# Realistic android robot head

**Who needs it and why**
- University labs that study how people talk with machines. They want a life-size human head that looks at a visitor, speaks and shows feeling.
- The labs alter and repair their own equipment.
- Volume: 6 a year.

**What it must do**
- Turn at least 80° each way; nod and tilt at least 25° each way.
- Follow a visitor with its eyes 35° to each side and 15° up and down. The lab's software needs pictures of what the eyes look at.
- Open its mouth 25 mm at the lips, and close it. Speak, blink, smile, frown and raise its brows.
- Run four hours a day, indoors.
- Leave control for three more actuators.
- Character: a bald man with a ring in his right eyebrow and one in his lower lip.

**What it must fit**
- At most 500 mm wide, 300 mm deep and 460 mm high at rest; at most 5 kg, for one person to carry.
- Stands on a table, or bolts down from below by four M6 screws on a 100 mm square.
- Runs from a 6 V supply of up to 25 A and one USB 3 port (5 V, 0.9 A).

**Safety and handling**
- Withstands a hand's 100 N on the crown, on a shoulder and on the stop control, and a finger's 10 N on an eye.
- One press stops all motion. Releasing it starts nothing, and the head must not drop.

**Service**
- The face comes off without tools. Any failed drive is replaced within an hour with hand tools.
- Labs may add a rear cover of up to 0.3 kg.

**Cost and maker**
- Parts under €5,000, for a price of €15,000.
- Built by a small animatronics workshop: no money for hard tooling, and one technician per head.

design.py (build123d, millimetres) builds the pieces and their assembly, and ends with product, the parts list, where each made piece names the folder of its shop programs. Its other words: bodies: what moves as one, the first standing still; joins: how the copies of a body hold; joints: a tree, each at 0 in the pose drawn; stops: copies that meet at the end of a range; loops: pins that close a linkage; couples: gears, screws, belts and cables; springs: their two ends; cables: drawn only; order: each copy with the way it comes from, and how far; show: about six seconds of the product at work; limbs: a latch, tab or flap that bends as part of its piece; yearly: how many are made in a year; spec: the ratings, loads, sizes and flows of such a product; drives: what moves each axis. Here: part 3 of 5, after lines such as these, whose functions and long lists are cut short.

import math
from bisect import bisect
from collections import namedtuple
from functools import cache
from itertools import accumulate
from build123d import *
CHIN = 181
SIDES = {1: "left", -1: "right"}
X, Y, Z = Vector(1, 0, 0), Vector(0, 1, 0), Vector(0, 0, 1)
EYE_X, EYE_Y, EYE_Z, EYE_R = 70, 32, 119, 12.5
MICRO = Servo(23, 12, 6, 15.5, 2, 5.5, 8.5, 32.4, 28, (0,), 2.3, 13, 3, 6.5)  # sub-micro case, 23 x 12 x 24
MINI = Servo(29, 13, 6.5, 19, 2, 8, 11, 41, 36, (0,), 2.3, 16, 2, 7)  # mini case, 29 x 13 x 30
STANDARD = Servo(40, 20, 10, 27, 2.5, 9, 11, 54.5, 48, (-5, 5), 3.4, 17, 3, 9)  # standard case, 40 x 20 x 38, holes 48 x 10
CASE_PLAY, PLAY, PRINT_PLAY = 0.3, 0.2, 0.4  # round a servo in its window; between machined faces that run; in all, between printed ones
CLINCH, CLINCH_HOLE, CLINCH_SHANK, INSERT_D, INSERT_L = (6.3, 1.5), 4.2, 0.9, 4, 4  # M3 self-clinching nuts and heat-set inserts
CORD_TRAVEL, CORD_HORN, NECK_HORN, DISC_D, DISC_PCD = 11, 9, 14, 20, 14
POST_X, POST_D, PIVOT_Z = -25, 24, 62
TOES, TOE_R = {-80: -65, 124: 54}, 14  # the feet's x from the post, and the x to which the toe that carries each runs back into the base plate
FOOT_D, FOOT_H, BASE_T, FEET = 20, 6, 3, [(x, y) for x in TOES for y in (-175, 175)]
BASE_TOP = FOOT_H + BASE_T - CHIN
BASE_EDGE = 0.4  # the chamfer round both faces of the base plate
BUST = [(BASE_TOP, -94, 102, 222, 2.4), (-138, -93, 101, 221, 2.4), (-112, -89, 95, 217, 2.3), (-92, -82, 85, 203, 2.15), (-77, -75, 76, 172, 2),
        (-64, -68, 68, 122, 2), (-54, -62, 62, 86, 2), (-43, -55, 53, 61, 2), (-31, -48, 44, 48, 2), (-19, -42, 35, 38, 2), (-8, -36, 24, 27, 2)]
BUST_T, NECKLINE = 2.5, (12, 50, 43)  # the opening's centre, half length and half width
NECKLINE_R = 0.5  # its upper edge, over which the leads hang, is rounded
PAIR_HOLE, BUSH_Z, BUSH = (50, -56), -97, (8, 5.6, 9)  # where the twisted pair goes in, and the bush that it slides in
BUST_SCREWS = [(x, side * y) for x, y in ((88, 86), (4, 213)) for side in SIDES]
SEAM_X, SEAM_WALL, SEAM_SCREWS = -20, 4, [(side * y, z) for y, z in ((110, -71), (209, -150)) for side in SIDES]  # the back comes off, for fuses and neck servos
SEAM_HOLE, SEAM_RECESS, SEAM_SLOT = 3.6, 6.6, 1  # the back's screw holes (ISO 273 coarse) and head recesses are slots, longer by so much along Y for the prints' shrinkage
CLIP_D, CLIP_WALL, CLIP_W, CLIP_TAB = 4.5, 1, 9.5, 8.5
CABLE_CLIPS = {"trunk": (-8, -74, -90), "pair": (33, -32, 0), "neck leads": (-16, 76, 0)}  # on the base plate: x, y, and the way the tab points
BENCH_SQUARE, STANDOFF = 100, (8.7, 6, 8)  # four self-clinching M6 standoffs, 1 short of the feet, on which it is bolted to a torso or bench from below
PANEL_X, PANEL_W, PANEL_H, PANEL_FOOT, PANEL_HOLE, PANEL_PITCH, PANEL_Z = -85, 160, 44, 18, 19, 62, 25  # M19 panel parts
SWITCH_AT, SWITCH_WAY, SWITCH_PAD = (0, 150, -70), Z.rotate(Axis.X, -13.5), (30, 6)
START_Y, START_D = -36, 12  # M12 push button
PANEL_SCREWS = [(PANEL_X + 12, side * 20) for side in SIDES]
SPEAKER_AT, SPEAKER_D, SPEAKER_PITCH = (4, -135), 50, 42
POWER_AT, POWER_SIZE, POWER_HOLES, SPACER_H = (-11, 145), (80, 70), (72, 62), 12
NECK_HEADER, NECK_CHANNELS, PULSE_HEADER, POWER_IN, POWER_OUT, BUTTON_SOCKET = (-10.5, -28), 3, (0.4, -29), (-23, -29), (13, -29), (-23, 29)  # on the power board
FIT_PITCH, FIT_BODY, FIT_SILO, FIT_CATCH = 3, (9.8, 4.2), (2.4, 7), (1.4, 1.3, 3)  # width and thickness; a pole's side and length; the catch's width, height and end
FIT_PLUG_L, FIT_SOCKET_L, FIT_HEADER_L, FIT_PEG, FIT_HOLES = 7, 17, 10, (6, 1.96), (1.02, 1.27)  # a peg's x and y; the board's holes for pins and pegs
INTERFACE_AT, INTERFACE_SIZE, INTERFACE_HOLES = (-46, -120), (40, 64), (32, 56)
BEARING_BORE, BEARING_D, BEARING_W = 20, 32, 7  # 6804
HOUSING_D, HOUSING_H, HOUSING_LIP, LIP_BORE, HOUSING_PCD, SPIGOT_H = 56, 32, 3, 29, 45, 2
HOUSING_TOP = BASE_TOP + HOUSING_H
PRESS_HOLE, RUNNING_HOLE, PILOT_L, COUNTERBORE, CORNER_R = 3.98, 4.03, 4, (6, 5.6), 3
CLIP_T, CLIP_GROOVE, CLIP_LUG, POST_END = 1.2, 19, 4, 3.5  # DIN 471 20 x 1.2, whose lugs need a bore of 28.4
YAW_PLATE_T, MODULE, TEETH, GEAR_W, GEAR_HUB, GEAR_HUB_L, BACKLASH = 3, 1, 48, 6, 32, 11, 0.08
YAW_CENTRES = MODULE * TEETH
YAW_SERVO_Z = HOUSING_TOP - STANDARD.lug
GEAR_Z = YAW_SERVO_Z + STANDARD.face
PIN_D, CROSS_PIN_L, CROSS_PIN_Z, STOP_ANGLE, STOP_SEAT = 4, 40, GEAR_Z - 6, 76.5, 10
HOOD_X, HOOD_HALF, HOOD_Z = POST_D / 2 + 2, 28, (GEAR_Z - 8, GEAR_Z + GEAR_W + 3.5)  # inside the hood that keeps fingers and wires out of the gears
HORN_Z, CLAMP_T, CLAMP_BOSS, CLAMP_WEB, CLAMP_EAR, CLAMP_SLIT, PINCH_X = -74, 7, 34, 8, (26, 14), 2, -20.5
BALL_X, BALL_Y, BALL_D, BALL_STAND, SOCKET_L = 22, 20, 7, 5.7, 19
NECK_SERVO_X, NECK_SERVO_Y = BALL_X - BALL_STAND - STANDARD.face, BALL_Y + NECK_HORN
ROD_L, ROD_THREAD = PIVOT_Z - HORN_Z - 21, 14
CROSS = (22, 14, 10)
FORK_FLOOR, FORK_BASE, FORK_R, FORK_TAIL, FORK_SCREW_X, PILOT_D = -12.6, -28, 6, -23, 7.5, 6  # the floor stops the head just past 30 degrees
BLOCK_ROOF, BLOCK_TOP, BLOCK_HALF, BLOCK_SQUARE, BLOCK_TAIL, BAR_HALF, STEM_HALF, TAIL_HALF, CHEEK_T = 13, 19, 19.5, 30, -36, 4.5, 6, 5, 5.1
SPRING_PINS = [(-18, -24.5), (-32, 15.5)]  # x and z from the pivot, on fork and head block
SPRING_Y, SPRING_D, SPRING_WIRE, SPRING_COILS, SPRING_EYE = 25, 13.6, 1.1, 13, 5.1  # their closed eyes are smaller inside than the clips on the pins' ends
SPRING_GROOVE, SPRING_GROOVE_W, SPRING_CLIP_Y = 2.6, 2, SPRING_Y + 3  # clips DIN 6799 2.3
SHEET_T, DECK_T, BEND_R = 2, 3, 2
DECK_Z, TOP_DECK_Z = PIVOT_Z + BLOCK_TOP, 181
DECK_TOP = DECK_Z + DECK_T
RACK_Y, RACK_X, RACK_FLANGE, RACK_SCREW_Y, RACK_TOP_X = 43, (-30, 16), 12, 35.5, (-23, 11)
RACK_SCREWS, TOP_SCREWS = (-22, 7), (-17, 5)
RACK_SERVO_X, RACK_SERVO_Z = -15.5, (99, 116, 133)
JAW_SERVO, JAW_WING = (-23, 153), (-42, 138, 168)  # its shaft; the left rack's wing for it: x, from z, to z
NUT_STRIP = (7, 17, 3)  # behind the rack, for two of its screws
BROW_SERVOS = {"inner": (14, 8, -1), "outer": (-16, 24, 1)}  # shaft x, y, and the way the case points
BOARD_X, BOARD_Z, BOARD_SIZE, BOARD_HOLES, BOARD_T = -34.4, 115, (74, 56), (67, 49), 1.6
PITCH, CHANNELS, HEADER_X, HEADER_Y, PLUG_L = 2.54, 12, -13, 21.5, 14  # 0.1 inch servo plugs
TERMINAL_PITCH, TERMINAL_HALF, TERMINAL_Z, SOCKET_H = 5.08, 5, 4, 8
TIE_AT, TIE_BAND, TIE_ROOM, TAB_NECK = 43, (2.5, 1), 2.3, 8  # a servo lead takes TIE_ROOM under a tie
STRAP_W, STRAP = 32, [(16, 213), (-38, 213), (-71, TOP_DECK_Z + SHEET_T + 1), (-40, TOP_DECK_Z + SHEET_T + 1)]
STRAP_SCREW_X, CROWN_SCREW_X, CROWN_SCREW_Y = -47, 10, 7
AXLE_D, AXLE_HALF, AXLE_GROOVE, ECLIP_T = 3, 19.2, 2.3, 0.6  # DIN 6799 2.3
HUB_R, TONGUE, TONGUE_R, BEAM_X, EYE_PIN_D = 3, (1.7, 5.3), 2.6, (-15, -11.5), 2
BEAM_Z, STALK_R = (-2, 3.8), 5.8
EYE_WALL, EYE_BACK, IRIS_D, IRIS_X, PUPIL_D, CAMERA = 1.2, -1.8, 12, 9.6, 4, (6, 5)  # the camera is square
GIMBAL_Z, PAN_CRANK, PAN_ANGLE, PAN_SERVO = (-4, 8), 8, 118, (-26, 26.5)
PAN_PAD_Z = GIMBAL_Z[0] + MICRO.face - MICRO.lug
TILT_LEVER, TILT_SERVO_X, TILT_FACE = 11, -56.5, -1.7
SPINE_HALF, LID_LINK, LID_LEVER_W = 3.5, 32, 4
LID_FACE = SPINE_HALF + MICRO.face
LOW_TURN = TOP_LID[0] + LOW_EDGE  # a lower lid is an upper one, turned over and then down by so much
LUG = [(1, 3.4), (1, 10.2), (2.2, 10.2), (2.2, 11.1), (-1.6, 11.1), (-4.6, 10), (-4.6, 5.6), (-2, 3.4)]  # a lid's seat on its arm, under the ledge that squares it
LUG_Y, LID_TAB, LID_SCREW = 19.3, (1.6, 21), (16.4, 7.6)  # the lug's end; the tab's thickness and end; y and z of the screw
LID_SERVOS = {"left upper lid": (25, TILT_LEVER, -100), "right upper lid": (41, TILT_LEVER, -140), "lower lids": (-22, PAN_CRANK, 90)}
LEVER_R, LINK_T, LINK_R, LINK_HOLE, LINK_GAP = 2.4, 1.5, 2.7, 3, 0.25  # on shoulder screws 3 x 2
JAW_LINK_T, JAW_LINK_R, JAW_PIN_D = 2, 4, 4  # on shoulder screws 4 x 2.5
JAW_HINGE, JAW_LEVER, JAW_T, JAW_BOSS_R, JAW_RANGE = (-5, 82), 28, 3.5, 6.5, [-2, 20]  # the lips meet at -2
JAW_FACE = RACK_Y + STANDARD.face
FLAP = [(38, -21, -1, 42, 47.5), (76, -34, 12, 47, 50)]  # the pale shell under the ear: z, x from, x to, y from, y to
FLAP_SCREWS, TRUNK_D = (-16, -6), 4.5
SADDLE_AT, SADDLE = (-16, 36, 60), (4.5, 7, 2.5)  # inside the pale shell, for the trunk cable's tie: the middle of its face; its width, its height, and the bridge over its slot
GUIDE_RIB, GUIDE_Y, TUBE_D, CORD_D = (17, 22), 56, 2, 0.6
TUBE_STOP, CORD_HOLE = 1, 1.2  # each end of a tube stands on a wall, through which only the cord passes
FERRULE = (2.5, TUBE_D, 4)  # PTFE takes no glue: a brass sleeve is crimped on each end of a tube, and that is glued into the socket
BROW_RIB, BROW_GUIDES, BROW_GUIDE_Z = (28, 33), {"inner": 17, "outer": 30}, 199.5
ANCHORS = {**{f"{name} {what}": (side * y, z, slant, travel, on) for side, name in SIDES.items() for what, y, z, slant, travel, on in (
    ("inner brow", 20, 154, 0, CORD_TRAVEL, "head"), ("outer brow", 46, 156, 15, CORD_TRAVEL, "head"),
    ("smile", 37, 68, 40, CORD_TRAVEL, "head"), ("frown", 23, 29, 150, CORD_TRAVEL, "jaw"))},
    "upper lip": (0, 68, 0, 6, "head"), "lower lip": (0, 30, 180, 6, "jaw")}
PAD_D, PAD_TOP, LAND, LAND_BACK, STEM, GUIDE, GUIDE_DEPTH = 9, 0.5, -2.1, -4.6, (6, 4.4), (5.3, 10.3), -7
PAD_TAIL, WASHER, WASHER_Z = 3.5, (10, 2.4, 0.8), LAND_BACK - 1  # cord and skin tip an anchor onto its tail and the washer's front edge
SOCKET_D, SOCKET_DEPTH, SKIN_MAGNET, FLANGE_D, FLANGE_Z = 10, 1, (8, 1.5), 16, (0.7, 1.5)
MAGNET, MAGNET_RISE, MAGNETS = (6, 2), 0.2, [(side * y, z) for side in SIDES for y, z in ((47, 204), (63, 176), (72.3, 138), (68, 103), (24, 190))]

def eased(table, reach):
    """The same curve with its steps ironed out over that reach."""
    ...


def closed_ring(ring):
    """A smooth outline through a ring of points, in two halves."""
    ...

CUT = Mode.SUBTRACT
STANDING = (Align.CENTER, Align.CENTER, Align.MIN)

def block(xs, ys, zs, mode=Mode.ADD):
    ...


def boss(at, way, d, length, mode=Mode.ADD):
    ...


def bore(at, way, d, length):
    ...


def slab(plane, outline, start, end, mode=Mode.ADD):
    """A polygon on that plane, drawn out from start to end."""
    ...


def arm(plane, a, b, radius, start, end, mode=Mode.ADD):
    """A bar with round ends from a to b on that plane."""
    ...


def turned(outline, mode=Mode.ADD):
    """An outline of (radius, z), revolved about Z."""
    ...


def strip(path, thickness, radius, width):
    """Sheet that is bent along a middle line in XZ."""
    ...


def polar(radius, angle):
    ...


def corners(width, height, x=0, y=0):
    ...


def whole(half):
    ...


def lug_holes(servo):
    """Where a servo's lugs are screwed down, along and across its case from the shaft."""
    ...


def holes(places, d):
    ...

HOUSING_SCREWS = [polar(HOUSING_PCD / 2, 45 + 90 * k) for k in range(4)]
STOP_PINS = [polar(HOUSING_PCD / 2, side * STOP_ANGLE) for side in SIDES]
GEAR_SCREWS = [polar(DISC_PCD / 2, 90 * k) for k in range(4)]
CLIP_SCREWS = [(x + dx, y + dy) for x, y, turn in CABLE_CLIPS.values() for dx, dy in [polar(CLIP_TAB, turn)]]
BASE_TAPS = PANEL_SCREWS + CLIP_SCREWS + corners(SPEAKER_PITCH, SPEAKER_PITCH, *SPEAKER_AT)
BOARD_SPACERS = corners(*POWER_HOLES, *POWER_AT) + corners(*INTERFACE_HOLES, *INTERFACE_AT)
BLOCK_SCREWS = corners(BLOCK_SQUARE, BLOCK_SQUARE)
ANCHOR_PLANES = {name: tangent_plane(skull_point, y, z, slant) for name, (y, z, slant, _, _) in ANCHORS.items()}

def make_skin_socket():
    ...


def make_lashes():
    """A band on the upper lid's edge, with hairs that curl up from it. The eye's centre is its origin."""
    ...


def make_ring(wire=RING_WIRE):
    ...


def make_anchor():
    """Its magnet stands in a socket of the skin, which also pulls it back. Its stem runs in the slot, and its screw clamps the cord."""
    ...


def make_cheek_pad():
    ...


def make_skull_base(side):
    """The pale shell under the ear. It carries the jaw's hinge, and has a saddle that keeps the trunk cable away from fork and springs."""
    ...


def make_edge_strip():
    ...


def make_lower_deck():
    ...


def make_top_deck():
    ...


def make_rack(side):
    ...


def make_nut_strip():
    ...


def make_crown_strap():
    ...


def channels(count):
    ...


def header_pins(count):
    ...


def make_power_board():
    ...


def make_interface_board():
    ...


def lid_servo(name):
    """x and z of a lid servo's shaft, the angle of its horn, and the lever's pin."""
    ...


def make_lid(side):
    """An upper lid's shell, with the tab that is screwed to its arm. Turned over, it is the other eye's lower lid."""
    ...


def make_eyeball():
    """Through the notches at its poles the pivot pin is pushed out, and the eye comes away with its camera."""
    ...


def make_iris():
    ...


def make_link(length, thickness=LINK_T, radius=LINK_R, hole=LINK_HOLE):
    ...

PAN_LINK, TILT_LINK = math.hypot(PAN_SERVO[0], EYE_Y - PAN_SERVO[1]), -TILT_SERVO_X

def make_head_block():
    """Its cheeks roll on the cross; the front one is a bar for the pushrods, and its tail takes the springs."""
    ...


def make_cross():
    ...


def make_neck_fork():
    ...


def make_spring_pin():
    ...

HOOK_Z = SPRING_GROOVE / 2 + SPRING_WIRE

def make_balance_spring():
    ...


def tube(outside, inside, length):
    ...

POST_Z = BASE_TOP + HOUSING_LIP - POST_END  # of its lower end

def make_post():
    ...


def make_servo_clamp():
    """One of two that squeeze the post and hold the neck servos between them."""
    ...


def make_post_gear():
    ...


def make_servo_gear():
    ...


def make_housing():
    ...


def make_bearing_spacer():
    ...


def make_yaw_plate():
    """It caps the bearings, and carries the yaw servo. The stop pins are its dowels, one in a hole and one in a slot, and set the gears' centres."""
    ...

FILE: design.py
# ---------------------------------------------------------------- base
bust_row = eased(BUST, 5)


def bust_section(z, back, front, half, n):
    r = lambda t: (abs(math.cos(t)) ** n + abs(math.sin(t)) ** n) ** (-1 / n)
    ring = [Vector((back + front) / 2 + (front - back) / 2 * r(t) * math.cos(t), half * r(t) * math.sin(t), z) for t in (k * math.pi / 12 for k in range(24))]
    return closed_ring(ring)


def bust_body(wall):
    """The shoulder form, or the room inside it, which runs out at top and bottom."""
    fine = [(z / 2, *bust_row(z / 2)) for z in range(2 * BUST[0][0], 2 * BUST[-1][0] + 1)]
    run = [0, *accumulate(math.dist(a[::3], b[::3]) for a, b in zip(fine, fine[1:]))]
    rows = [fine[min(bisect(run, run[-1] * k / 39), len(fine)) - 1] for k in range(40)]
    inside = []
    for k, (z, back, front, half, n) in enumerate(rows):
        a, b = rows[max(k - 1, 0)], rows[min(k + 1, 39)]
        lean = math.atan2(a[3] - b[3], b[0] - a[0])
        drop = wall * math.sin(lean)
        side = lambda i: wall * math.hypot(1, (b[i] - a[i]) / (b[0] - a[0])) - drop * abs(b[i] - a[i]) / (b[0] - a[0])
        inside.append((z - drop + wall * ((k == 39) - (k == 0) / 2), back + side(1), front - side(2), half - wall * math.cos(lean), n))
    return Solid.make_loft([bust_section(*row) for row in inside])


@cache
def shoulder_shell():
    """Front and back in one."""
    pair = (PAIR_HOLE[0] - POST_X, PAIR_HOLE[1])
    with BuildPart() as hood:
        block((HOOD_X, 120), (-HOOD_HALF - BUST_T, HOOD_HALF + BUST_T), (HOOD_Z[0], HOOD_Z[1] + BUST_T))
        fillet(hood.edges().filter_by(Axis.X).group_by(Axis.Z)[-1], BUST_T)
        block((HOOD_X, 120), (-HOOD_HALF, HOOD_HALF), HOOD_Z, CUT)
    with BuildPart() as room:
        add(bust_body(BUST_T))
        add(hood.part, mode=CUT)
        for x, y in BUST_SCREWS:
            out = (x, y + math.copysign(20, y)) if abs(y) > BUST[0][2] else (x + math.copysign(20, x), y)
            arm(Plane.XY, (x, y), out, 4.5, BASE_TOP - 3, BASE_TOP + 12, CUT)
        for y, z in SEAM_SCREWS:
            out = (y + math.copysign(20, y), z) if abs(y) > BUST[3][3] else (y, z + 20)
            arm(Plane.YZ, (y, z), out, 5.5, PANEL_X, SEAM_X + 2 * INSERT_L, CUT)
        bore((*pair, BUSH_Z), Z, BUSH[0] + 5, 40)
    with BuildPart() as form:
        add(bust_body(0))
        add(room.part, mode=CUT)
        with BuildSketch():
            with Locations((NECKLINE[0], 0)):
                Ellipse(*NECKLINE[1:])
        extrude(amount=-100, mode=CUT)
        fillet(form.faces().filter_by(GeomType.EXTRUSION).edges().sort_by(Axis.Z)[-2:], NECKLINE_R)
        with BuildSketch(Plane.YZ.offset(PANEL_X + 10)):
            with Locations((0, BASE_TOP)):
                RectangleRounded(PANEL_W - 8, 2 * PANEL_H - 4, 5)
        extrude(amount=-30, mode=CUT)
        pad_foot = Vector(SWITCH_AT) - SWITCH_WAY * SWITCH_PAD[1]
        boss(pad_foot, SWITCH_WAY, *SWITCH_PAD)
        bore(pad_foot, SWITCH_WAY, PANEL_BORE, SWITCH_PAD[1])
        with BuildPart(mode=CUT):
            for x, y in BUST_SCREWS:
                boss((x, y, BASE_TOP), Z, 2.8, 11)
            for y, z in SEAM_SCREWS:
                boss((SEAM_X, y, z), X, INSERT_D, INSERT_L + 1.5)
                ends = [(y + side * SEAM_SLOT / 2, z) for side in SIDES]
                arm(Plane.YZ, *ends, SEAM_HOLE / 2, SEAM_X - SEAM_WALL, SEAM_X)
                arm(Plane.YZ, *ends, SEAM_RECESS / 2, SEAM_X - SEAM_WALL - 60, SEAM_X - SEAM_WALL)
            boss((*pair, BUSH_Z - 1), Z, BUSH[0] + 0.2, 40)
    return form.part


def make_shoulder_form(keep=Keep.TOP):
    with BuildPart() as half:
        add(shoulder_shell())
        split(bisect_by=Plane.YZ.offset(SEAM_X), keep=keep)
    return half.part


def make_back_shell():
    return make_shoulder_form(Keep.BOTTOM)


def make_base_plate():
    with BuildPart() as plate:
        with BuildSketch():
            add(Face(bust_section(0, *BUST[0][1:])))
            holes([(0, 0)], BEARING_D + 0.2)
            holes(HOUSING_SCREWS, 4.5)
            holes(BUST_SCREWS, 4)
            holes(corners(BENCH_SQUARE, BENCH_SQUARE), STANDOFF[0])
            holes(BOARD_SPACERS, 3.4)
            holes(BASE_TAPS, 3)
            with Locations(SPEAKER_AT):
                for x, length in ((-16, 24), (-8, 38), (0, 42), (8, 38), (16, 24)):
                    with Locations((x, 0)):
                        SlotOverall(length, 4, rotation=90, mode=CUT)
        extrude(amount=BASE_T)
        chamfer([edge for face in plate.faces().filter_by(Plane.XY) for edge in face.outer_wire().edges()], BASE_EDGE)
        for x, y in FEET:
            with BuildPart() as toe:
                arm(Plane.XY, (x, y), (TOES[x], y), TOE_R, 0, BASE_T)
                for end in (0, -1):
                    chamfer(toe.edges().group_by(Axis.Z)[end], BASE_EDGE)
    return plate.part


PANEL, PANEL_BORE, START_BORE = [(PANEL_FOOT, SHEET_T / 2), (SHEET_T / 2, SHEET_T / 2), (SHEET_T / 2, PANEL_H)], PANEL_HOLE + 0.3, START_D + 0.3


def make_rear_panel():
    with BuildPart() as panel:
        strip(PANEL, SHEET_T, BEND_R, PANEL_W)
        for side in SIDES:
            bore((0, side * PANEL_PITCH, PANEL_Z), X, PANEL_BORE, SHEET_T)
        bore((0, START_Y, PANEL_Z), X, START_BORE, SHEET_T)
        for x, y in PANEL_SCREWS:
            bore((x - PANEL_X, y, 0), Z, 3.4, SHEET_T)
    return panel.part


# ---------------------------------------------------------------- bought parts
def make_servo(servo):
    """The case; z = 0 is the underside of its lugs, and its shaft is on Z."""
    middle = servo.length / 2 - servo.shaft
    with BuildPart() as case:
        with BuildSketch(Plane.XY.offset(-servo.below)):
            with Locations((middle, 0)):
                RectangleRounded(servo.length, servo.width, 1)
        extrude(amount=servo.below + servo.top)
        with BuildSketch():
            with Locations((middle, 0)):
                RectangleRounded(servo.span, servo.width - 1, 1.5)
            holes(lug_holes(servo), servo.hole)
        extrude(amount=servo.lug)
        boss((0, 0, 0), Z, 2 * servo.shaft - 1, servo.cap)
        bore((0, 0, servo.cap), -Z, servo.hub - 1.95, 5)
    return case.part


def horn_hub(servo):
    boss((0, 0, servo.cap - 4.95), Z, servo.hub - 2, 5.5)
    boss((0, 0, servo.cap + 0.3), Z, servo.hub, servo.face - servo.cap - 0.3)


def make_horn(servo, reach, hole, clamp=False):
    """The output shaft with its arm."""
    with BuildPart() as horn:
        horn_hub(servo)
        arm(Plane.XY, (0, 0), (reach, 0), servo.hub * 0.36, servo.face - servo.arm, servo.face)
        bore((0, 0, servo.face), -Z, servo.hub / 2, 0.6)
        if clamp:
            boss((reach, 0, servo.face), Z, 3.6, 1.4)
        else:
            bore((reach, 0, servo.face), -Z, hole, servo.arm)
    return horn.part


def make_horn_disc():
    with BuildPart() as disc:
        horn_hub(STANDARD)
        boss((0, 0, STANDARD.face), -Z, DISC_D, 4)
        boss((0, 0, STANDARD.face), Z, PILOT_D - 0.05, 2)
        for x, y in GEAR_SCREWS:
            bore((x, y, STANDARD.face), -Z, 3, 4)
    return disc.part


HEADS = {"ISO4762": {3: (5.5, 3, 2.5), 4: (7, 4, 3)}, "ISO7380": {3: (5.7, 1.65, 2), 4: (7.6, 2.2, 2.5)}, "ISO7045": {2: (4, 1.6, 0)},
         "TAPPING": {2.2: (4.2, 1.8, 0), 2.9: (5.5, 2.4, 0), 3.5: (6.7, 2.9, 0)}}  # head across, high, and its key


def make_screw(standard, d, length):
    across, high, key = HEADS[standard][d]
    tip = d * (0.8 if standard == "TAPPING" else 0.12)
    crown = [(across / 2, high - 0.3), (across / 2 - 0.3, high)] if standard == "ISO4762" else [(across / 2, high * 0.3), (across * 0.42, high * 0.7), (across * 0.27, high)]
    with BuildPart() as screw:
        turned([(0, -length), (d * (0.1 if standard == "TAPPING" else 0.38), -length), (d / 2, tip - length), (d / 2, 0), (across / 2, 0), *crown, (0, high)])
        with BuildSketch(Plane.XY.offset(high)):
            if key:
                RegularPolygon(key / 2, 6, major_radius=False)
            else:
                Rectangle(d, d / 4)
                Rectangle(d / 4, d)
        extrude(amount=-high * 0.55, mode=CUT)
    return screw.part


def make_shoulder_screw(d, shoulder, high, length):
    """With a low head; z = 0 is the face that its shoulder seats on."""
    r, head = shoulder / 2 - 0.025, shoulder * 0.75
    with BuildPart() as screw:
        turned([(0, -length), (d * 0.38, -length), (d / 2, d * 0.12 - length), (d / 2, 0), (r, 0), (r, high), (head, high), (head, high + d * 0.5), (head - d * 0.2, high + d * 0.7),
                (0, high + d * 0.7)])
        with BuildSketch(Plane.XY.offset(high + d * 0.7)):
            RegularPolygon(d / 3, 6, major_radius=False)
        extrude(amount=-d / 2, mode=CUT)
    return screw.part


def make_round(d, length, edge=0.4):
    """A dowel pin, a rod, a magnet."""
    with BuildPart() as pin:
        boss((0, 0, 0), Z, d, length)
        chamfer(pin.edges().filter_by(GeomType.CIRCLE), edge)
    return pin.part


def make_annulus(outside, inside, length, gap=0):
    """A bearing's ring, a washer, a spacer, or with a gap a clip."""
    with BuildPart() as ring:
        tube(outside, inside, length)
        if gap:
            block((0, outside), (-gap / 2, gap / 2), (0, length), CUT)
    return ring.part


def make_outer_ring():
    """With its balls and shields."""
    with BuildPart() as ring:
        tube(BEARING_D, 24.3, BEARING_W)
        for z, inward in ((0, Z), (BEARING_W, -Z)):
            bore((0, 0, z), inward, 28.2, 0.3)
    return ring.part


def make_circlip():
    with BuildPart() as clip:
        add(make_annulus(23.6, CLIP_GROOVE, CLIP_T, 3))
        for side in SIDES:
            eye = (*polar((CLIP_GROOVE + CLIP_LUG) / 2 + 0.1, side * 18), 0)
            boss(eye, Z, CLIP_LUG, CLIP_T)
            bore(eye, Z, 2, CLIP_T)
    return clip.part


def make_slotted_pin():
    r, wall = PIN_D / 2, 0.5
    with BuildPart() as pin:
        turned([(r - wall, 0), (r - 0.2, 0), (r, 0.7), (r, CROSS_PIN_L - 0.7), (r - 0.2, CROSS_PIN_L), (r - wall, CROSS_PIN_L)])
        block((0, r), (-0.2, 0.2), (0, CROSS_PIN_L), CUT)
    return pin.part


def make_hex(across, inside, length):
    with BuildPart() as nut:
        with BuildSketch():
            RegularPolygon(across / 2, 6, major_radius=False)
            Circle(inside / 2, mode=CUT)
        extrude(amount=length)
    return nut.part


def make_clinch_nut():
    with BuildPart() as nut:
        turned([(1.5, -CLINCH_SHANK), (CLINCH_HOLE / 2, -CLINCH_SHANK), (CLINCH_HOLE / 2, 0), (CLINCH[0] / 2, 0), (CLINCH[0] / 2, CLINCH[1]), (1.5, CLINCH[1])])
    return nut.part

def make_insert():
    with BuildPart() as insert:
        turned([(1.5, 0), (1.5, -INSERT_L), (INSERT_D / 2, -INSERT_L), (INSERT_D / 2, 0)])
    return insert.part


def make_cable_clip():
    loop = CLIP_D / 2 + CLIP_WALL
    with BuildPart() as clip:
        boss((0, -CLIP_W / 2, loop), Y, 2 * loop, CLIP_W)
        block((0, CLIP_TAB + CLIP_W / 2), (-CLIP_W / 2, CLIP_W / 2), (0, 2 * CLIP_WALL))
        bore((0, -CLIP_W / 2, loop), Y, CLIP_D, CLIP_W)
        bore((CLIP_TAB, 0, 0), Z, 3.4, 2 * CLIP_WALL)
    return clip.part


def make_cable_tie(width, height, corner):
    """Drawn tight round that section."""
    band, thick = TIE_BAND
    with BuildPart() as tie:
        with BuildSketch():
            RectangleRounded(width + 2 * thick, height + 2 * thick, corner + thick)
            RectangleRounded(width, height, corner, mode=CUT)
        extrude(amount=band / 2, both=True)
        block((-2, 2), (height / 2 + thick / 2, height / 2 + 4), (-band / 2, band / 2))
    return tie.part


def make_ball_stud():
    with BuildPart() as stud:
        Sphere(BALL_D / 2)
        boss((0, 0, 0), -Z, 3.2, BALL_STAND)
        with BuildSketch(Plane.XY.offset(-BALL_STAND)):
            RegularPolygon(2.5, 6, major_radius=False)
        extrude(amount=1.5)
        boss((0, 0, -BALL_STAND), -Z, 3, 5)
    return stud.part


def make_ball_socket():
    with BuildPart() as socket:
        boss((0, 0, -1.5), Z, BALL_D + 3, 3)
        block((0, 8.5), (-2.2, 2.2), (-1.5, 1.5))
        boss((8, 0, 0), X, 5.5, SOCKET_L - 8)
        Sphere(BALL_D / 2 + 0.025, mode=CUT)
        bore((SOCKET_L, 0, 0), -X, 3, 10)
    return socket.part


def make_camera():
    """Its lead leaves the back below the middle, so that it goes into its seat one way up only."""
    half = CAMERA[0] / 2
    with BuildPart() as camera:
        block((IRIS_X - CAMERA[1], IRIS_X), (-half, half), (-half, half))
        chamfer(camera.edges().filter_by(Axis.X), 0.4)
        boss((IRIS_X, 0, 0), X, PUPIL_D, EYE_R - IRIS_X - 0.2)
    return camera.part


def make_header(count):
    with BuildPart() as header:
        Box(count * PITCH, 3 * PITCH, PITCH, align=STANDING)
        with Locations(*[(x, y, -3) for x, y in header_pins(count)]):
            Box(0.64, 0.64, 11.5, align=STANDING)
    return header.part


def make_plug(male=False):
    with BuildPart() as plug:
        Box(PITCH - 0.04, 3 * PITCH + 0.2, PLUG_L, align=STANDING)
        chamfer(plug.edges().filter_by(Axis.Z).group_by(Axis.X)[0], 0.5)
        with Locations(*[(0, k * PITCH, -6 * male) for k in (-1, 0, 1)]):
            Box(*[0.64 if male else 0.6] * 2, 6.5, align=STANDING, mode=Mode.ADD if male else CUT)
        with Locations(*[(PITCH / 2, k * PITCH, 7) for k in (-1, 0, 1)]):
            Box(0.8, 1.6, 2, align=STANDING, mode=CUT)
    return plug.part


def keyed_poles(play, mode):
    """Three silos under z = 0, each with two corners cut off."""
    half, key = FIT_SILO[0] / 2 + play, 0.7
    for x in (-FIT_PITCH, 0, FIT_PITCH):
        slab(Plane.XY, [(x + u, v) for v, u in whole([(half, half), (key - half, half), (-half, half - key)])], -FIT_SILO[1] - play, 0, mode)


def make_latch_plug():
    """z = 0 is the face that meets its socket; a thumb on the latch's tail lifts the hook."""
    back, (_, high, end) = FIT_BODY[1] / 2, FIT_CATCH
    under = back + high + 0.1
    with BuildPart() as plug:
        Box(*FIT_BODY, FIT_PLUG_L, align=STANDING)
        keyed_poles(0, Mode.ADD)
        slab(Plane.YZ, [(back, 2), (under, 2), (under, -end), (under - 0.6, -end), (under, -end - 1.5), (under + 0.9, -end - 1.5), (under + 0.9, FIT_PLUG_L), (under, FIT_PLUG_L),
                        (under, 3), (back, 3)], -1.7, 1.7)
    return plug.part


def make_latch_socket(length, on_board=False):
    """z = 0 is its mouth. On a board it has solder pins and two pegs, which let it stand one way round only."""
    back, (wide, high, end) = FIT_BODY[1] / 2, FIT_CATCH
    with BuildPart() as socket:
        block((-FIT_BODY[0] / 2, FIT_BODY[0] / 2), (-back, back), (-length, 0))
        keyed_poles(0.05, CUT)
        slab(Plane.YZ, [(back, 0), (back, 0.05 - end), (back + high, 0.05 - end), (back + high, 0.6 - end)], -wide / 2, wide / 2)
        if on_board:
            block((-FIT_PEG[0] - 0.6, FIT_PEG[0] + 0.6), (-FIT_PEG[1] - 0.6, 0), (-length, 2 - length))
            for x, y, d in [*((k * FIT_PITCH, 0, 0.9) for k in (-1, 0, 1)), *((side * FIT_PEG[0], -FIT_PEG[1], 1.1) for side in SIDES)]:
                boss((x, y, -length), -Z, d, 3)
    return socket.part


def make_panel_socket():
    with BuildPart() as socket:
        turned([(0, -18), (8, -18), (8, -12), (PANEL_HOLE / 2, -12), (PANEL_HOLE / 2, 0), (11.5, 0), (11.5, 2), (10, 2), (10, 8), (8, 8), (8, 1), (0, 1)])
    return socket.part


def make_stop_switch():
    with BuildPart() as switch:
        turned([(0, -32), (9, -32), (9, -14), (PANEL_HOLE / 2, -14), (PANEL_HOLE / 2, 0), (12, 0), (12, 3), (8, 4), (8, 12), (15, 12), (15, 17), (11, 20), (0, 21)])
    return switch.part


def make_start_button():
    with BuildPart() as button:
        turned([(0, -18), (5, -18), (5, -12), (START_D / 2, -12), (START_D / 2, 0), (7.5, 0), (7, 2), (4.5, 2), (4.5, 4), (0, 4)])
    return button.part


def make_speaker():
    r = SPEAKER_D / 2
    with BuildPart() as speaker:
        with BuildSketch():
            RectangleRounded(SPEAKER_D + 3, SPEAKER_D + 3, 5)
            holes(corners(SPEAKER_PITCH, SPEAKER_PITCH), 3.4)
        extrude(amount=3)
        turned([(0, 3), (r - 1, 3), (r - 10, 14), (r - 8, 14), (r - 8, 26), (0, 26)])
        turned([(0, 0), (r - 3, 0), (7, 9), (0, 7)], CUT)
    return speaker.part


def make_foot():
    with BuildPart() as foot:
        turned([(0, 0), (FOOT_D / 2, 0), (FOOT_D * 0.42, -FOOT_H), (0, -FOOT_H)])
    return foot.part


def make_tie_mount():
    with BuildPart() as mount:
        Box(10, 10, 3.5, align=STANDING)
        chamfer(mount.edges().group_by(Axis.Z)[-1], 1.5)
        block((-1.6, 1.6), (-5, 5), (1, 2.3), CUT)
    return mount.part


def make_rod():
    with BuildPart() as rod:
        boss((0, 0, 0), -Z, 3, ROD_L)
    return rod.part


# ---------------------------------------------------------------- where things stand
HEAD_AT = Pos(0, 0, CHIN)
NECK_AT, PIVOT, EYES = HEAD_AT * Pos(POST_X, 0, 0), Vector(POST_X, 0, PIVOT_Z), Vector(EYE_X, 0, EYE_Z)


def at(origin, z=Z, x=None):
    """The place of a piece, in the head's measure."""
    return HEAD_AT * Plane(origin, x_dir=x, z_dir=z).location


def on(plane, x=0, y=0, z=0):
    return HEAD_AT * plane.location * Pos(x, y, z)


def post(x, y, z):
    return Vector(POST_X + x, y, z)


def swung(angle):
    """A direction in the side view, so many degrees up from straight ahead."""
    return X.rotate(Axis.Y, -angle)


# each servo: its kind, the body that carries it, its lugs' plane, and the way its horn points
Drive = namedtuple("Drive", "kind body plane horn")
CORD_SWING = math.degrees(math.asin(CORD_TRAVEL / 2 / CORD_HORN))
SERVOS = {
    "neck yaw": Drive(STANDARD, "base", Plane(post(YAW_CENTRES, 0, YAW_SERVO_Z), x_dir=X, z_dir=Z), X.rotate(Axis.Z, 180 / TEETH)),
    **{f"{name} neck": Drive(STANDARD, "post", Plane(post(NECK_SERVO_X, side * NECK_SERVO_Y, HORN_Z), x_dir=-Z, z_dir=X), -Y * side) for side, name in SIDES.items()},
    "jaw": Drive(STANDARD, "head", Plane((JAW_SERVO[0], RACK_Y, JAW_SERVO[1]), x_dir=X, z_dir=Y), -X),
    **{f"{name} eye pan": Drive(MICRO, "eye tilt", Plane(EYES + (PAN_SERVO[0], side * PAN_SERVO[1], PAN_PAD_Z + MICRO.lug), x_dir=-X, z_dir=-Z),
                                X.rotate(Axis.Z, side * PAN_ANGLE)) for side, name in SIDES.items()},
    "eye tilt": Drive(MICRO, "head", Plane(EYES + (TILT_SERVO_X, TILT_FACE - MICRO.face, 0), x_dir=Z, z_dir=Y), Z),
    **{name: Drive(MICRO, "head", Plane(EYES + (x, side * SPINE_HALF, z), x_dir=-X, z_dir=Y * side), swung(angle))
       for name, side in zip(LID_SERVOS, (1, -1, 1)) for x, z, angle, _ in [lid_servo(name)]},
    **{f"{name} {row} brow": Drive(MINI, "head", Plane((x, side * y, TOP_DECK_Z + SHEET_T), x_dir=X * way, z_dir=Z), X.rotate(Axis.Z, side * (90 - CORD_SWING)))
       for row, (x, y, way) in BROW_SERVOS.items() for side, name in SIDES.items()},
    **{name: Drive(MINI, "head", Plane((RACK_SERVO_X, side * RACK_Y, z), x_dir=X, z_dir=Y * side), swung(90 - CORD_SWING))
       for side, names in ((1, ("left frown", "left smile", "upper lip")), (-1, ("right frown", "right smile", "lower lip"))) for name, z in zip(names, RACK_SERVO_Z)}}
MICROS, MINIS = ([name for name, drive in SERVOS.items() if drive.kind is kind] for kind in (MICRO, MINI))
NECKS, PANS, LIDS = [f"{name} neck" for name in SIDES.values()], MICROS[:2], list(LID_SERVOS)


def horn_place(name):
    return at(SERVOS[name].plane.origin, SERVOS[name].plane.z_dir, SERVOS[name].horn)


def horn_pin(name, reach):
    drive = SERVOS[name]
    return drive.plane.origin + drive.plane.z_dir * drive.kind.face + drive.horn * reach


def lug_screws(names, under=False):
    """On top of the lugs, or on their underside for a servo whose lugs seat by their top."""
    return [on(drive.plane, u, v) * (Rot(180, 0, 0) if under else Pos(0, 0, drive.kind.lug)) for drive in map(SERVOS.get, names) for u, v in lug_holes(drive.kind)]


# each flat link: the pin on its horn, and the pin on what it moves
LINKS = {**{name: (horn_pin(name, PAN_CRANK), EYES + Y * side * EYE_Y + SERVOS[name].horn * PAN_CRANK + Z * GIMBAL_Z[0]) for name, side in zip(PANS, SIDES)},
         "eye tilt": (horn_pin("eye tilt", TILT_LEVER), EYES + (0, TILT_FACE, TILT_LEVER)),
         **{name: (horn_pin(name, LID_SERVOS[name][1]), EYES + (x, 0, z) + SERVOS[name].plane.z_dir * LID_FACE) for name in LIDS for x, z in [lid_servo(name)[3]]},
         "jaw": (horn_pin("jaw", NECK_HORN), Vector(JAW_HINGE[0] - JAW_LEVER, JAW_FACE, JAW_HINGE[1]))}


def link_place(name):
    (a, b), axis = LINKS[name], SERVOS[name].plane.z_dir
    return at(a + axis * LINK_GAP, axis, b - a)


def link_screws(name):
    return [at(pin, SERVOS[name].plane.z_dir) for pin in LINKS[name]]


def tube_ends(name):
    """The floors of a guide tube's sockets, at the servo and at the anchor, each with the body that it is in; Z points out of them."""
    origin, (*_, travel, body) = SERVOS[name].plane.origin, ANCHORS[name]
    brow = BROW_GUIDES.get(name.split()[1])
    x, y, z = (BROW_RIB[0], brow, BROW_GUIDE_Z) if brow else (GUIDE_RIB[0], GUIDE_Y, origin.Z + CORD_HORN)
    far = ANCHOR_PLANES[name].from_local_coords((travel / 2 + GUIDE[0] + TUBE_STOP, 0, GUIDE_DEPTH))
    return [("head", Plane((x + TUBE_STOP, math.copysign(y, origin.Y), z), z_dir=X)), (body, Plane(far, z_dir=ANCHOR_PLANES[name].x_dir))]


def lid_places(side):
    """A lid of that hand over its own eye, and under the other; and their screws."""
    lids = [at(EYES), at(EYES, swung(LOW_TURN - 90), swung(LOW_TURN))]
    return lids, [lid * Plane((LUG[0][0] + LID_TAB[0], side * LID_SCREW[0], LID_SCREW[1]), z_dir=X).location for lid in lids]


TUBE_ENDS = [end for name in MINIS for end in tube_ends(name)]
BALLS = [post(BALL_X, side * BALL_Y, z) for side in SIDES for z in (HORN_Z, PIVOT_Z)]
CLAMP_Z = [HORN_Z - u for u, _ in lug_holes(STANDARD)[::2]]
SPRING_ENDS = [[PIVOT + (x, side * SPRING_Y, z) for x, z in SPRING_PINS] for side in SIDES]
BOARD = Plane((BOARD_X, 0, BOARD_Z), x_dir=-Y, z_dir=-X)
STRAP_SLOPE = Vector(STRAP[2][0] - STRAP[1][0], 0, STRAP[2][1] - STRAP[1][1]).normalized()
TIE_MOUNT = Plane(Vector(STRAP[1][0], -10, STRAP[1][1]) + STRAP_SLOPE * 21, x_dir=STRAP_SLOPE, z_dir=Y.cross(STRAP_SLOPE)).offset(SHEET_T / 2)
POWER = Plane(post(*POWER_AT, BASE_TOP + SPACER_H))
PULSE_MOUTH = Plane(POWER.from_local_coords((*PULSE_HEADER, BOARD_T + FIT_HEADER_L)), x_dir=-X, z_dir=Z)
INTERFACE = Plane(post(*INTERFACE_AT, BASE_TOP + SPACER_H))
CLIP_PLANES = {name: Plane(post(x, y, BASE_TOP), x_dir=X.rotate(Axis.Z, turn), z_dir=Z) for name, (x, y, turn) in CABLE_CLIPS.items()}
TIE_H = BOARD_T + TERMINAL_Z + 1.1
PIVOT_SEATS = [at((JAW_HINGE[0], side * (JAW_FACE - JAW_T - LINK_GAP), JAW_HINGE[1]), Y * side) for side in SIDES]
# clinch nuts: in the left and the right rack, and in the crown strap
CLINCH_PLANES = [*(Plane((x, side * RACK_SCREW_Y, z), z_dir=way) for side in SIDES
                   for places, z, way in ((RACK_SCREWS, DECK_TOP + SHEET_T, Z), (TOP_SCREWS, TOP_DECK_Z - SHEET_T, -Z)) for x in places),
                 *(Plane(Vector(x, side * CROWN_SCREW_Y, z) + way * SHEET_T / 2, z_dir=way)
                   for x, z, way in ((STRAP_SCREW_X, STRAP[-1][1], Z), (CROWN_SCREW_X, STRAP[0][1], -Z)) for side in SIDES)]
PANEL_PARTS = [post(PANEL_X, y, BASE_TOP + PANEL_Z) for y in (PANEL_PITCH, -PANEL_PITCH, START_Y)]  # supply, data, start
SWITCH = Plane(post(*SWITCH_AT), x_dir=X, z_dir=SWITCH_WAY)


# ---------------------------------------------------------------- cables
CORES = {-1: "black plastic", 0: "#d42a1e plastic", 1: "#e6c417 plastic"}  # ground, plus, pulse
LEAD_D, CORE_D, PAIR_D, PAIR_PITCH, FEED_D = 0.8, 1.1, 2.2, 27, 3
SPARES = [f"spare {k}" for k in (1, 2, 3, 4)]
# the plugs on the controller's two headers, from left to right
HEADERS = [["jaw", "upper lip", "left outer brow", "left eye pan", "right upper lid", "left inner brow", "right inner brow", "left upper lid", "lower lids",
            "right eye pan", "eye tilt", "right outer brow"],
           ["left smile", "left frown", *NECKS, "neck yaw", *SPARES, "right frown", "right smile", "lower lip"]]
PLUGS = {name: BOARD.from_local_coords((HEADER_X + x, side * HEADER_Y, BOARD_T + PITCH + PLUG_L)) for side, row in zip(SIDES, HEADERS) for name, x in zip(row, channels(CHANNELS))}
NECK_PLUGS = {name: POWER.from_local_coords((NECK_HEADER[0] + x, NECK_HEADER[1], BOARD_T + PITCH + PLUG_L)) for name, x in zip([*NECKS, "neck yaw"], channels(NECK_CHANNELS))}
PLUG_PLACES = [*(at(p + X * PLUG_L, -X, -Y) for p in PLUGS.values()), *(at(p - Z * PLUG_L) for p in NECK_PLUGS.values())]
# from the servos in the head to the controller's upper edge
LEAD_WAYS = {
    "jaw": [(-40, 19, 152), (-48, 21, 150)],
    **{f"{name} {row} brow": [(-34, side * y, 164), (-47, side * y / 2 + 11, 155)] for row, (_, y, _) in BROW_SERVOS.items() for side, name in SIDES.items()},
    "eye tilt": [(10, -27, 144), (0, -24, 148), (-44, -8, 150)], "left upper lid": [(-8, -9, 145), (-44, 0, 150)], "right upper lid": [(-8, 10, 157), (-38, 14, 152)],
    "lower lids": [(19, -13, 96), (6, -14, 96), (-12, -13, 104), (-17, -12, 132), (-24, -9, 146), (-44, -3, 151)]}
# the left pan servo's lead: on the yoke, along the servo and under it to the tie; in a slack loop of 78 to the column's tie, which is 59 to 68 away over the whole tilt; and on
PAN_LEAD = ([(24.7, 28.5, 137), (25, 32.5, 133), (28, 34.5, 130), (36, 34.5, 128), (45, 35.5, 128), (50, 38, 124), (52.5, 35.5, 119.6), (53.4, 29, 119.3), (53.8, 23, 119.4), (53.8, 19, 119.4), (52, 14, 119.4)],
            [(38, 9, 120), (27, 8, 114), (20, 7, 103), (13, 7, 94), (5, 7.5, 92), (0, 7.2, 96), (-0.5, 7.2, 101), (-4, 7.5, 104.5), (-10, 7, 108), (-14, 6, 120), (-15, 5, 136), (-24, 4, 147), (-44, 6, 152)])
# the guide tubes between the skull's ribs and the anchors, on the left side: in the skull, and in the jaw beyond its eyes
# those to the jaw loop back under the deck and cross over straight away from the hinge, so that the jaw bends them and doesn't pull
TUBE_WAYS = {"inner brow": ([(48, 18, 194), (64, 18, 181)], []), "outer brow": ([(43, 31, 193), (52, 35, 178)], []),
             "smile": ([(38, 54, 120), (52, 50, 108), (64, 44, 94)], []),
             "frown": ([(34, 52, 104), (45, 44, 92), (39, 38, 79), (27, 37, 75), (15, 39, 68), (14, 41, 54)], [(37, 30, 27), (42, 26, 19), (54, 22, 17)]),
             "upper lip": ([(35, 54, 136), (43, 47, 106), (54, 28, 94), (68, 11, 98), (77, 2, 93)], []),
             "lower lip": ([(35, 54, 136), (43, 47, 108), (47, 38, 90), (41, 33, 79), (33, 31, 76), (16, 31, 68), (13, 33, 57)], [(44, 22, 29), (50, 10, 20), (62, 1, 12), (69, 0, 12.5)])}
# the spare leads that hang unplugged behind the right ear, on a fuse of their own: their channel, and their way to the tip of a plug, with the angle that it shows, and if it has pins
LOOSE = [(SPARES[0], [(-60, -30, 100), (-51, -58, 100), (-50, -70, 97), (-50, -76, 84), (-51, -78, 64), (-49, -76, 44), (-47, -74, 25), (-48, -76, 11)], 0, True),
         (SPARES[0], [(-62, -30, 104), (-56, -54, 98), (-56, -60, 79), (-60, -62, 61), (-61, -64, 38), (-61, -63, 23)], 30, False),
         (SPARES[1], [(-58, -26, 85), (-57, -41, 75), (-64, -51, 70), (-74, -61, 71)], 90, False),
         (SPARES[2], [(-58, -32, 98), (-42, -57, 88), (-39, -68, 69), (-39, -74, 54), (-38, -76, 32), (-36, -76, 20), (-36, -80, 5), (-38, -83, -6), (-40, -87, -19)], -46, False),
         (SPARES[2], [(-58, -30, 96.5), (-42, -55, 85), (-39, -63, 70), (-39, -69, 56), (-36, -69, 34), (-35, -68, 20)], -46, True),
         (SPARES[3], [(-56, -31, 95), (-43, -54, 82), (-30, -58, 67), (-26, -62, 52), (-25, -64, 41), (-21, -61, 27)], 20, True),
         (SPARES[3], [(-56, -28, 88), (-40, -49, 75), (-31, -53, 56), (-27, -54, 40), (-26, -56, 21), (-28, -58, 7)], -20, False)]
# each way is given in the head, and then on the base
TRUNK_TIED = Vector(SADDLE_AT[0], TRUNK_D / 2 - SADDLE_AT[1], SADDLE_AT[2])
TRUNK = ([(-57, -21, 93), (-63, -31, 88), (-59, -41, 80), (-46, -44, 74), (-33, -39, 73), (-24, -35, 71), TRUNK_TIED, (-19, -35, 49), (-28, -43, 42), (-37, -56, 42), (-42, -70, 41), (-44, -87, 31)],
         [(-44, -128, -11), (-34, -143, -35), (-18, -151, -51), (5, -149, -63), (34, -137, -74), (53, -121, -80), (61, -103, -77), (61, -82, -61), (53, -66, -40),
          (35, -55, -16), (16, -50, 2), (-2, -46, 10), (-15, -38, 5), (-18, -32, -9), (-14, -33, -26), (-14, -46, -48), (-16, -68, -76), (-6, -76, -115), (2, -75, -148), (-10, -74, -166)])
TWISTED = ([(-42, -53, 109), (-51, -62, 104), (-55, -67, 94), (-51, -66, 75), (-39, -60, 58), (-22, -55, 41), (-12, -49, 29)],
           [(-7, -42, 13), (-1, -40, -5), (5, -44, -22), (21, -45, -34), (40, -49, -46), (49, -54, -62), (*PAIR_HOLE, -74), (*PAIR_HOLE, -100)])
PULSES = ([(-60, -6, 89), (-52, -37, 84), (-33, -52, 73), (-20, -56, 52), (-12, -53, 36)],
          [(-6, -42, 15), (-4, -34, -5)], [(0, -45, -61), (4, -62, -85), (-14, -66, -122), (-46, -48, -150), (-62, -14, -166), (-60, 26, -169), (-45, 54, -169)])
YELLOW = [([(-59, -20, 87), (-52, -37, 79), (-37, -37, 61), (-14, -36, 30)], [(-5, -42, 8), (5, -49, -19), (12, -57, -37), (17, -69, -50), (20, -71, -56)]),
          ([(-61, -22, 86), (-55, -36, 75), (-32, -38, 53), (-4, -27, 30)], [(6, -14, 4), (14, -22, -21), (34, -36, -33), (46, -44, -42), (50, -52, -48)])]
TAILS = {"left frown": ([(38, 24, 30), (22, 27, 14)], [(16, 28, -3), (14, 25, -13), (13, 22, -21), (19, 22, -35)]),
         "right frown": ([(38, -18, 30), (14, -2, 20)], [(0, 10, 4), (1, 9, -9), (6, 4, -18), (12, -5, -31), (34, -18, -41), (53, -30, -49), (59, -36, -55)])}
SLEEVES = [(7, [(-1, 10, 4), (0, 9, -11)]), (3, [(16, 28, -3), (14, 25, -13), (13.5, 23.5, -17)])]  # the pale tape on them: diameter and way
STRAY = [(-31, -53, 56), (-31, -53, 42), (-36, -54, 29), (-37, -56, 9)]
# the pulse lead parts at a pair of plugs beside the post: the faces where they meet, and the way up their lead
PULSE_JOINT = Plane((-2, -32, -27), x_dir=(-1, -1, 0), z_dir=Z)


def loose_plug(way, turn):
    """The plane on the face of a hanging plug; the plug stands on it, back along its lead."""
    root, back = Vector(way[-2]), (Vector(way[-2]) - way[-1]).normalized()
    thin = X.rotate(Axis.Z, turn) if turn < 90 else back.cross(Z)
    return Plane(root - back * PLUG_L, x_dir=thin - back * thin.dot(back), z_dir=back)


LOOSE_PLUGS = {pins: [on(loose_plug(way, turn)) for _, way, turn, male in LOOSE if male == pins] for pins in (False, True)}

if __name__ == "__main__":
    standard, micro, mini = make_servo(STANDARD), make_servo(MICRO), make_servo(MINI)
    long_horn, micro_horn, mini_horn = make_horn(STANDARD, NECK_HORN, 3), make_horn(MICRO, PAN_CRANK, 2), make_horn(MINI, CORD_HORN, 0, True)
    m3x5, m3x6, m3x8, m3x10, m3x12 = (make_screw("ISO7380", 3, length) for length in (5, 6, 8, 10, 12))
    m2, m4x8, m4x10 = make_screw("ISO7045", 2, 4), make_screw("ISO7380", 4, 8), make_screw("ISO7380", 4, 10)
    st22, st29, st35 = make_screw("TAPPING", 2.2, 6.5), make_screw("TAPPING", 2.9, 9.5), make_screw("TAPPING", 3.5, 13)
    fork_screw, pinch_screw, insert, clinch, nut_strip = make_screw("ISO4762", 3, 16), make_screw("ISO4762", 4, 14), make_insert(), make_clinch_nut(), make_nut_strip()
    horn_screw, lever_screw = (make_shoulder_screw(2, LINK_HOLE, LINK_T + 2 * LINK_GAP, length) for length in (MICRO.arm, LID_LEVER_W))
    jaw_screw = make_shoulder_screw(3, JAW_PIN_D, JAW_LINK_T + 2 * LINK_GAP, 4)
    hinge_screw, stop_pin, clip = make_shoulder_screw(3, JAW_PIN_D, JAW_T + 2 * LINK_GAP, 4), make_round(PIN_D, 2 * STOP_SEAT), make_cable_clip()
    inner_ring, outer_ring = make_annulus(23.8, BEARING_BORE, BEARING_W), make_outer_ring()
    dowel, rod, nut, magnet = make_round(PIN_D, 10), make_rod(), make_hex(5.5, 3, 2.4), make_round(*MAGNET, 0.15)
    eye_pin, eclip, washer = make_round(EYE_PIN_D, GIMBAL_Z[1] - GIMBAL_Z[0], 0.2), make_annulus(6, AXLE_GROOVE, ECLIP_T, 1.9), make_annulus(*WASHER)
    ferrule, skin_socket, skin_magnet, anchor_screw = make_annulus(*FERRULE), make_skin_socket(), make_round(*SKIN_MAGNET, 0.15), make_screw("TAPPING", 2.2, 4.5)
    foot, standoff, spacer, panel_nut, socket = make_foot(), make_annulus(*STANDOFF), make_hex(5.5, 3, SPACER_H), make_hex(22, PANEL_HOLE, 3), make_panel_socket()
    stud, ball_socket, clamp, spring, spring_pin = make_ball_stud(), make_ball_socket(), make_servo_clamp(), make_balance_spring(), make_spring_pin()
    eyeball, iris, camera, pan_link, lid_link = make_eyeball(), make_iris(), make_camera(), make_link(PAN_LINK), make_link(LID_LINK)
    anchor, pad, ring, bar, header, plug = make_anchor(), make_cheek_pad(), make_ring(), make_edge_strip(), make_header(CHANNELS), make_plug()
    left_lid, right_lid, lashes, pin_plug, lever_horn = make_lid(1), make_lid(-1), make_lashes(), make_plug(True), make_horn(MICRO, TILT_LEVER, 2)
    yoke_tie, latch_plug = make_cable_tie(BEAM_Z[1] - BEAM_Z[0], BEAM_X[1] - BEAM_X[0] + TIE_ROOM, 0.05), make_latch_plug()
    bearings = (BASE_TOP + HOUSING_LIP, HOUSING_TOP - BEARING_W)
    eyes = [EYES + Y * side * EYE_Y for side in SIDES]
    flap_y, under = sum(FLAP[0][3:]) / 2, BASE_TOP - BASE_T
    assembly = Compound(children=[
        at(post(0, 0, under)) * make_base_plate(),  # Base plate-1
        *[at(post(x, y, under)) * foot for x, y in FEET],  # Foot
        *[at(post(x, y, BASE_TOP), -Z) * standoff for x, y in corners(BENCH_SQUARE, BENCH_SQUARE)],  # Bench standoff
        NECK_AT * make_shoulder_form(),  # Shoulder form-1
        *[at(post(x, y, under), -Z) * st35 for x, y in BUST_SCREWS],  # Form screw
        at((*PAIR_HOLE, BUSH_Z)) * make_annulus(*BUSH),  # Cable bush-1
        *[at(post(SEAM_X, y, z), -X) * insert for y, z in SEAM_SCREWS],  # Form insert
        NECK_AT * make_back_shell(),  # Back shell-1
        *[at(post(SEAM_X - SEAM_WALL, y, z), -X) * m3x8 for y, z in SEAM_SCREWS],  # Shell screw
        *[on(plane) * clip for plane in CLIP_PLANES.values()],  # Cable clip
        *[at(post(x, y, BASE_TOP + 2 * CLIP_WALL)) * m3x5 for x, y in CLIP_SCREWS],  # Clip screw
        at(post(PANEL_X, 0, BASE_TOP)) * make_rear_panel(),  # Rear panel-1
        *[at(post(x, y, BASE_TOP + SHEET_T)) * m3x5 for x, y in PANEL_SCREWS],  # Panel screw
        at(PANEL_PARTS[0], -X) * socket,  # Supply socket-1
        on(SWITCH) * make_stop_switch(),  # Stop switch-1
        at(PANEL_PARTS[1], -X) * socket,  # Data socket-1
        *[place * panel_nut for place in [*(at(p + X * SHEET_T, X) for p in PANEL_PARTS[:2]), at(SWITCH.offset(-SWITCH_PAD[1]).origin, -SWITCH_WAY)]],  # Panel nut
        at(PANEL_PARTS[2], -X) * make_start_button(),  # Start button-1
        at(PANEL_PARTS[2] + X * SHEET_T, X) * make_hex(14, START_D, 2.5),  # Button nut-1
        at(post(*SPEAKER_AT, BASE_TOP)) * make_speaker(),  # Loudspeaker-1
        *[at(post(x, y, BASE_TOP + 3)) * m3x6 for x, y in corners(SPEAKER_PITCH, SPEAKER_PITCH, *SPEAKER_AT)],  # Speaker screw
        *[at(post(x, y, BASE_TOP)) * spacer for x, y in BOARD_SPACERS],  # Board spacer
        *[at(post(x, y, under), -Z) * m3x8 for x, y in BOARD_SPACERS],  # Spacer screw
        on(POWER) * make_power_board(),  # Power board-1
        on(POWER, *NECK_HEADER, BOARD_T) * make_header(NECK_CHANNELS),  # Neck header-1
        on(PULSE_MOUTH) * make_latch_socket(FIT_HEADER_L, True),  # Pulse header-1
        on(INTERFACE) * make_interface_board(),  # Interface board-1
        *[at(post(x, y, BASE_TOP + SPACER_H + BOARD_T)) * m3x6 for x, y in BOARD_SPACERS[:4]],  # Power board screw
        *[on(INTERFACE, x, y, BOARD_T) * m3x6 for x, y in corners(*INTERFACE_HOLES)],  # Interface screw
        at(post(0, 0, BASE_TOP)) * make_housing(),  # Bearing housing-1
        *[at(post(x, y, under), -Z) * m4x10 for x, y in HOUSING_SCREWS],  # Housing screw
        *[at(post(0, 0, z)) * outer_ring for z in bearings],  # Bearing outer ring
        *[at(post(0, 0, z)) * inner_ring for z in bearings],  # Bearing inner ring
        at(post(0, 0, bearings[0] + BEARING_W)) * make_bearing_spacer(),  # Bearing spacer-1
        at(post(0, 0, HOUSING_TOP)) * make_yaw_plate(),  # Yaw plate-1
        *[at(post(x, y, HOUSING_TOP + YAW_PLATE_T)) * m4x10 for x, y in HOUSING_SCREWS],  # Yaw plate screw
        *[at(post(x, y, HOUSING_TOP - STOP_SEAT)) * stop_pin for x, y in STOP_PINS],  # Stop pin
        on(SERVOS["neck yaw"].plane) * standard,  # Yaw servo-1
        horn_place("neck yaw") * make_horn_disc(),  # Yaw servo disc-1
        *[place * m3x6 for place in lug_screws(["neck yaw"], True)],  # Yaw servo screw
        horn_place("neck yaw") * Pos(0, 0, STANDARD.face) * make_servo_gear(),  # Servo gear-1
        *[horn_place("neck yaw") * Pos(x, y, STANDARD.face + GEAR_W) * m3x10 for x, y in GEAR_SCREWS],  # Gear screw
        at(post(0, 0, POST_Z)) * make_post(),  # Neck post-1
        at(post(0, 0, bearings[0] - CLIP_T)) * make_circlip(),  # Circlip-1
        at(post(0, 0, GEAR_Z)) * make_post_gear(),  # Post gear-1
        at(post(GEAR_HUB / 2 - 0.5, 0, CROSS_PIN_Z), -X) * make_slotted_pin(),  # Gear pin-1
        *[at(post(0, 0, z)) * clamp for z in CLAMP_Z],  # Servo clamp

        *[at(post(PINCH_X, CLAMP_EAR[1] / 2, z), Y) * pinch_screw for z in CLAMP_Z],  # Pinch screw
        *[on(SERVOS[name].plane) * standard for name in NECKS],  # Neck servo
        *[horn_place(name) * long_horn for name in NECKS],  # Neck horn
        *[place * m3x8 for place in lug_screws(NECKS)],  # Neck servo screw
        at(PIVOT) * make_neck_fork(),  # Neck fork-1
        *[at(PIVOT + (side * FORK_SCREW_X, 0, FORK_FLOOR - COUNTERBORE[1])) * fork_screw for side in SIDES],  # Fork screw
        at(PIVOT) * make_cross(),  # Cross-1
        *[at(PIVOT + Y * side * POST_D / 2, -Y * side) * dowel for side in SIDES],  # Pitch pin
        at(PIVOT) * make_head_block(),  # Head block-1
        *[at(PIVOT + X * side * (CROSS[0] / 2 + PLAY + CHEEK_T), -X * side) * dowel for side in SIDES],  # Roll pin
        *[at(PIVOT + (x, 0, z), Y) * spring_pin for x, z in SPRING_PINS],  # Spring pin
        *[at(a - (b - a).normalized() * HOOK_Z, b - a, Y.cross(b - a)) * spring for a, b in SPRING_ENDS],  # Balance spring
        *[at(PIVOT + (x, side * (SPRING_CLIP_Y + 0.025), z), Y * side, X) * eclip for x, z in SPRING_PINS for side in SIDES],  # Spring clip
        *[at(p, X) * stud for p in BALLS],  # Ball stud
        *[at(p, X, Z if p.Z < 0 else -Z) * ball_socket for p in BALLS],  # Ball socket
        *[at(p + Z * (PIVOT_Z + ROD_L - HORN_Z) / 2) * rod for p in BALLS[::2]],  # Pushrod
        *[at(p + out * SOCKET_L, out) * nut for p, out in zip(BALLS, (Z, -Z) * 2)],  # Lock nut
        at((0, 0, DECK_Z)) * make_lower_deck(),  # Lower deck-1
        *[at(post(x, y, DECK_TOP)) * m4x8 for x, y in BLOCK_SCREWS],  # Deck screw
        HEAD_AT * make_rack(1),  # Left rack-1
        HEAD_AT * make_rack(-1),  # Right rack-1
        *[on(plane) * clinch for plane in CLINCH_PLANES],  # Clinch nut
        HEAD_AT * make_skull_base(1),  # Left skull base-1
        HEAD_AT * make_skull_base(-1),  # Right skull base-1
        *[at((x, side * RACK_SCREW_Y, FLAP[1][0]), -Z) * m3x12 for side in SIDES for x in RACK_SCREWS],  # Rack screw
        *[at((0, side * flap_y, FLAP[0][0] - SHEET_T)) * bar for side in SIDES],  # Edge strip
        *[at((x, side * flap_y, FLAP[0][0] - SHEET_T), -Z) * st22 for side in SIDES for x in FLAP_SCREWS],  # Edge strip screw
        at(TRUNK_TIED - Y * SADDLE[2] / 2, Z, -Y) * make_cable_tie(TRUNK_D + SADDLE[2], SADDLE[0], 0.05),  # Trunk tie-1
        on(SERVOS["jaw"].plane) * standard,  # Jaw servo-1
        horn_place("jaw") * long_horn,  # Jaw horn-1
        *[place * m3x8 for place in lug_screws(["jaw"])],  # Jaw servo screw
        *[on(SERVOS["jaw"].plane, u, 0, -SHEET_T - NUT_STRIP[2]) * nut_strip for u, _ in lug_holes(STANDARD)[::2]],  # Nut strip
        *[on(SERVOS[name].plane) * mini for name in MINIS],  # Skin servo
        *[horn_place(name) * mini_horn for name in MINIS],  # Cord horn
        *[place * m2 for place in lug_screws(MINIS)],  # Skin servo screw
        at((0, 0, TOP_DECK_Z)) * make_top_deck(),  # Top deck-1
        *[at((x, side * RACK_SCREW_Y, TOP_DECK_Z + SHEET_T)) * m3x6 for side in SIDES for x in TOP_SCREWS],  # Top deck screw
        HEAD_AT * make_crown_strap(),  # Crown strap-1
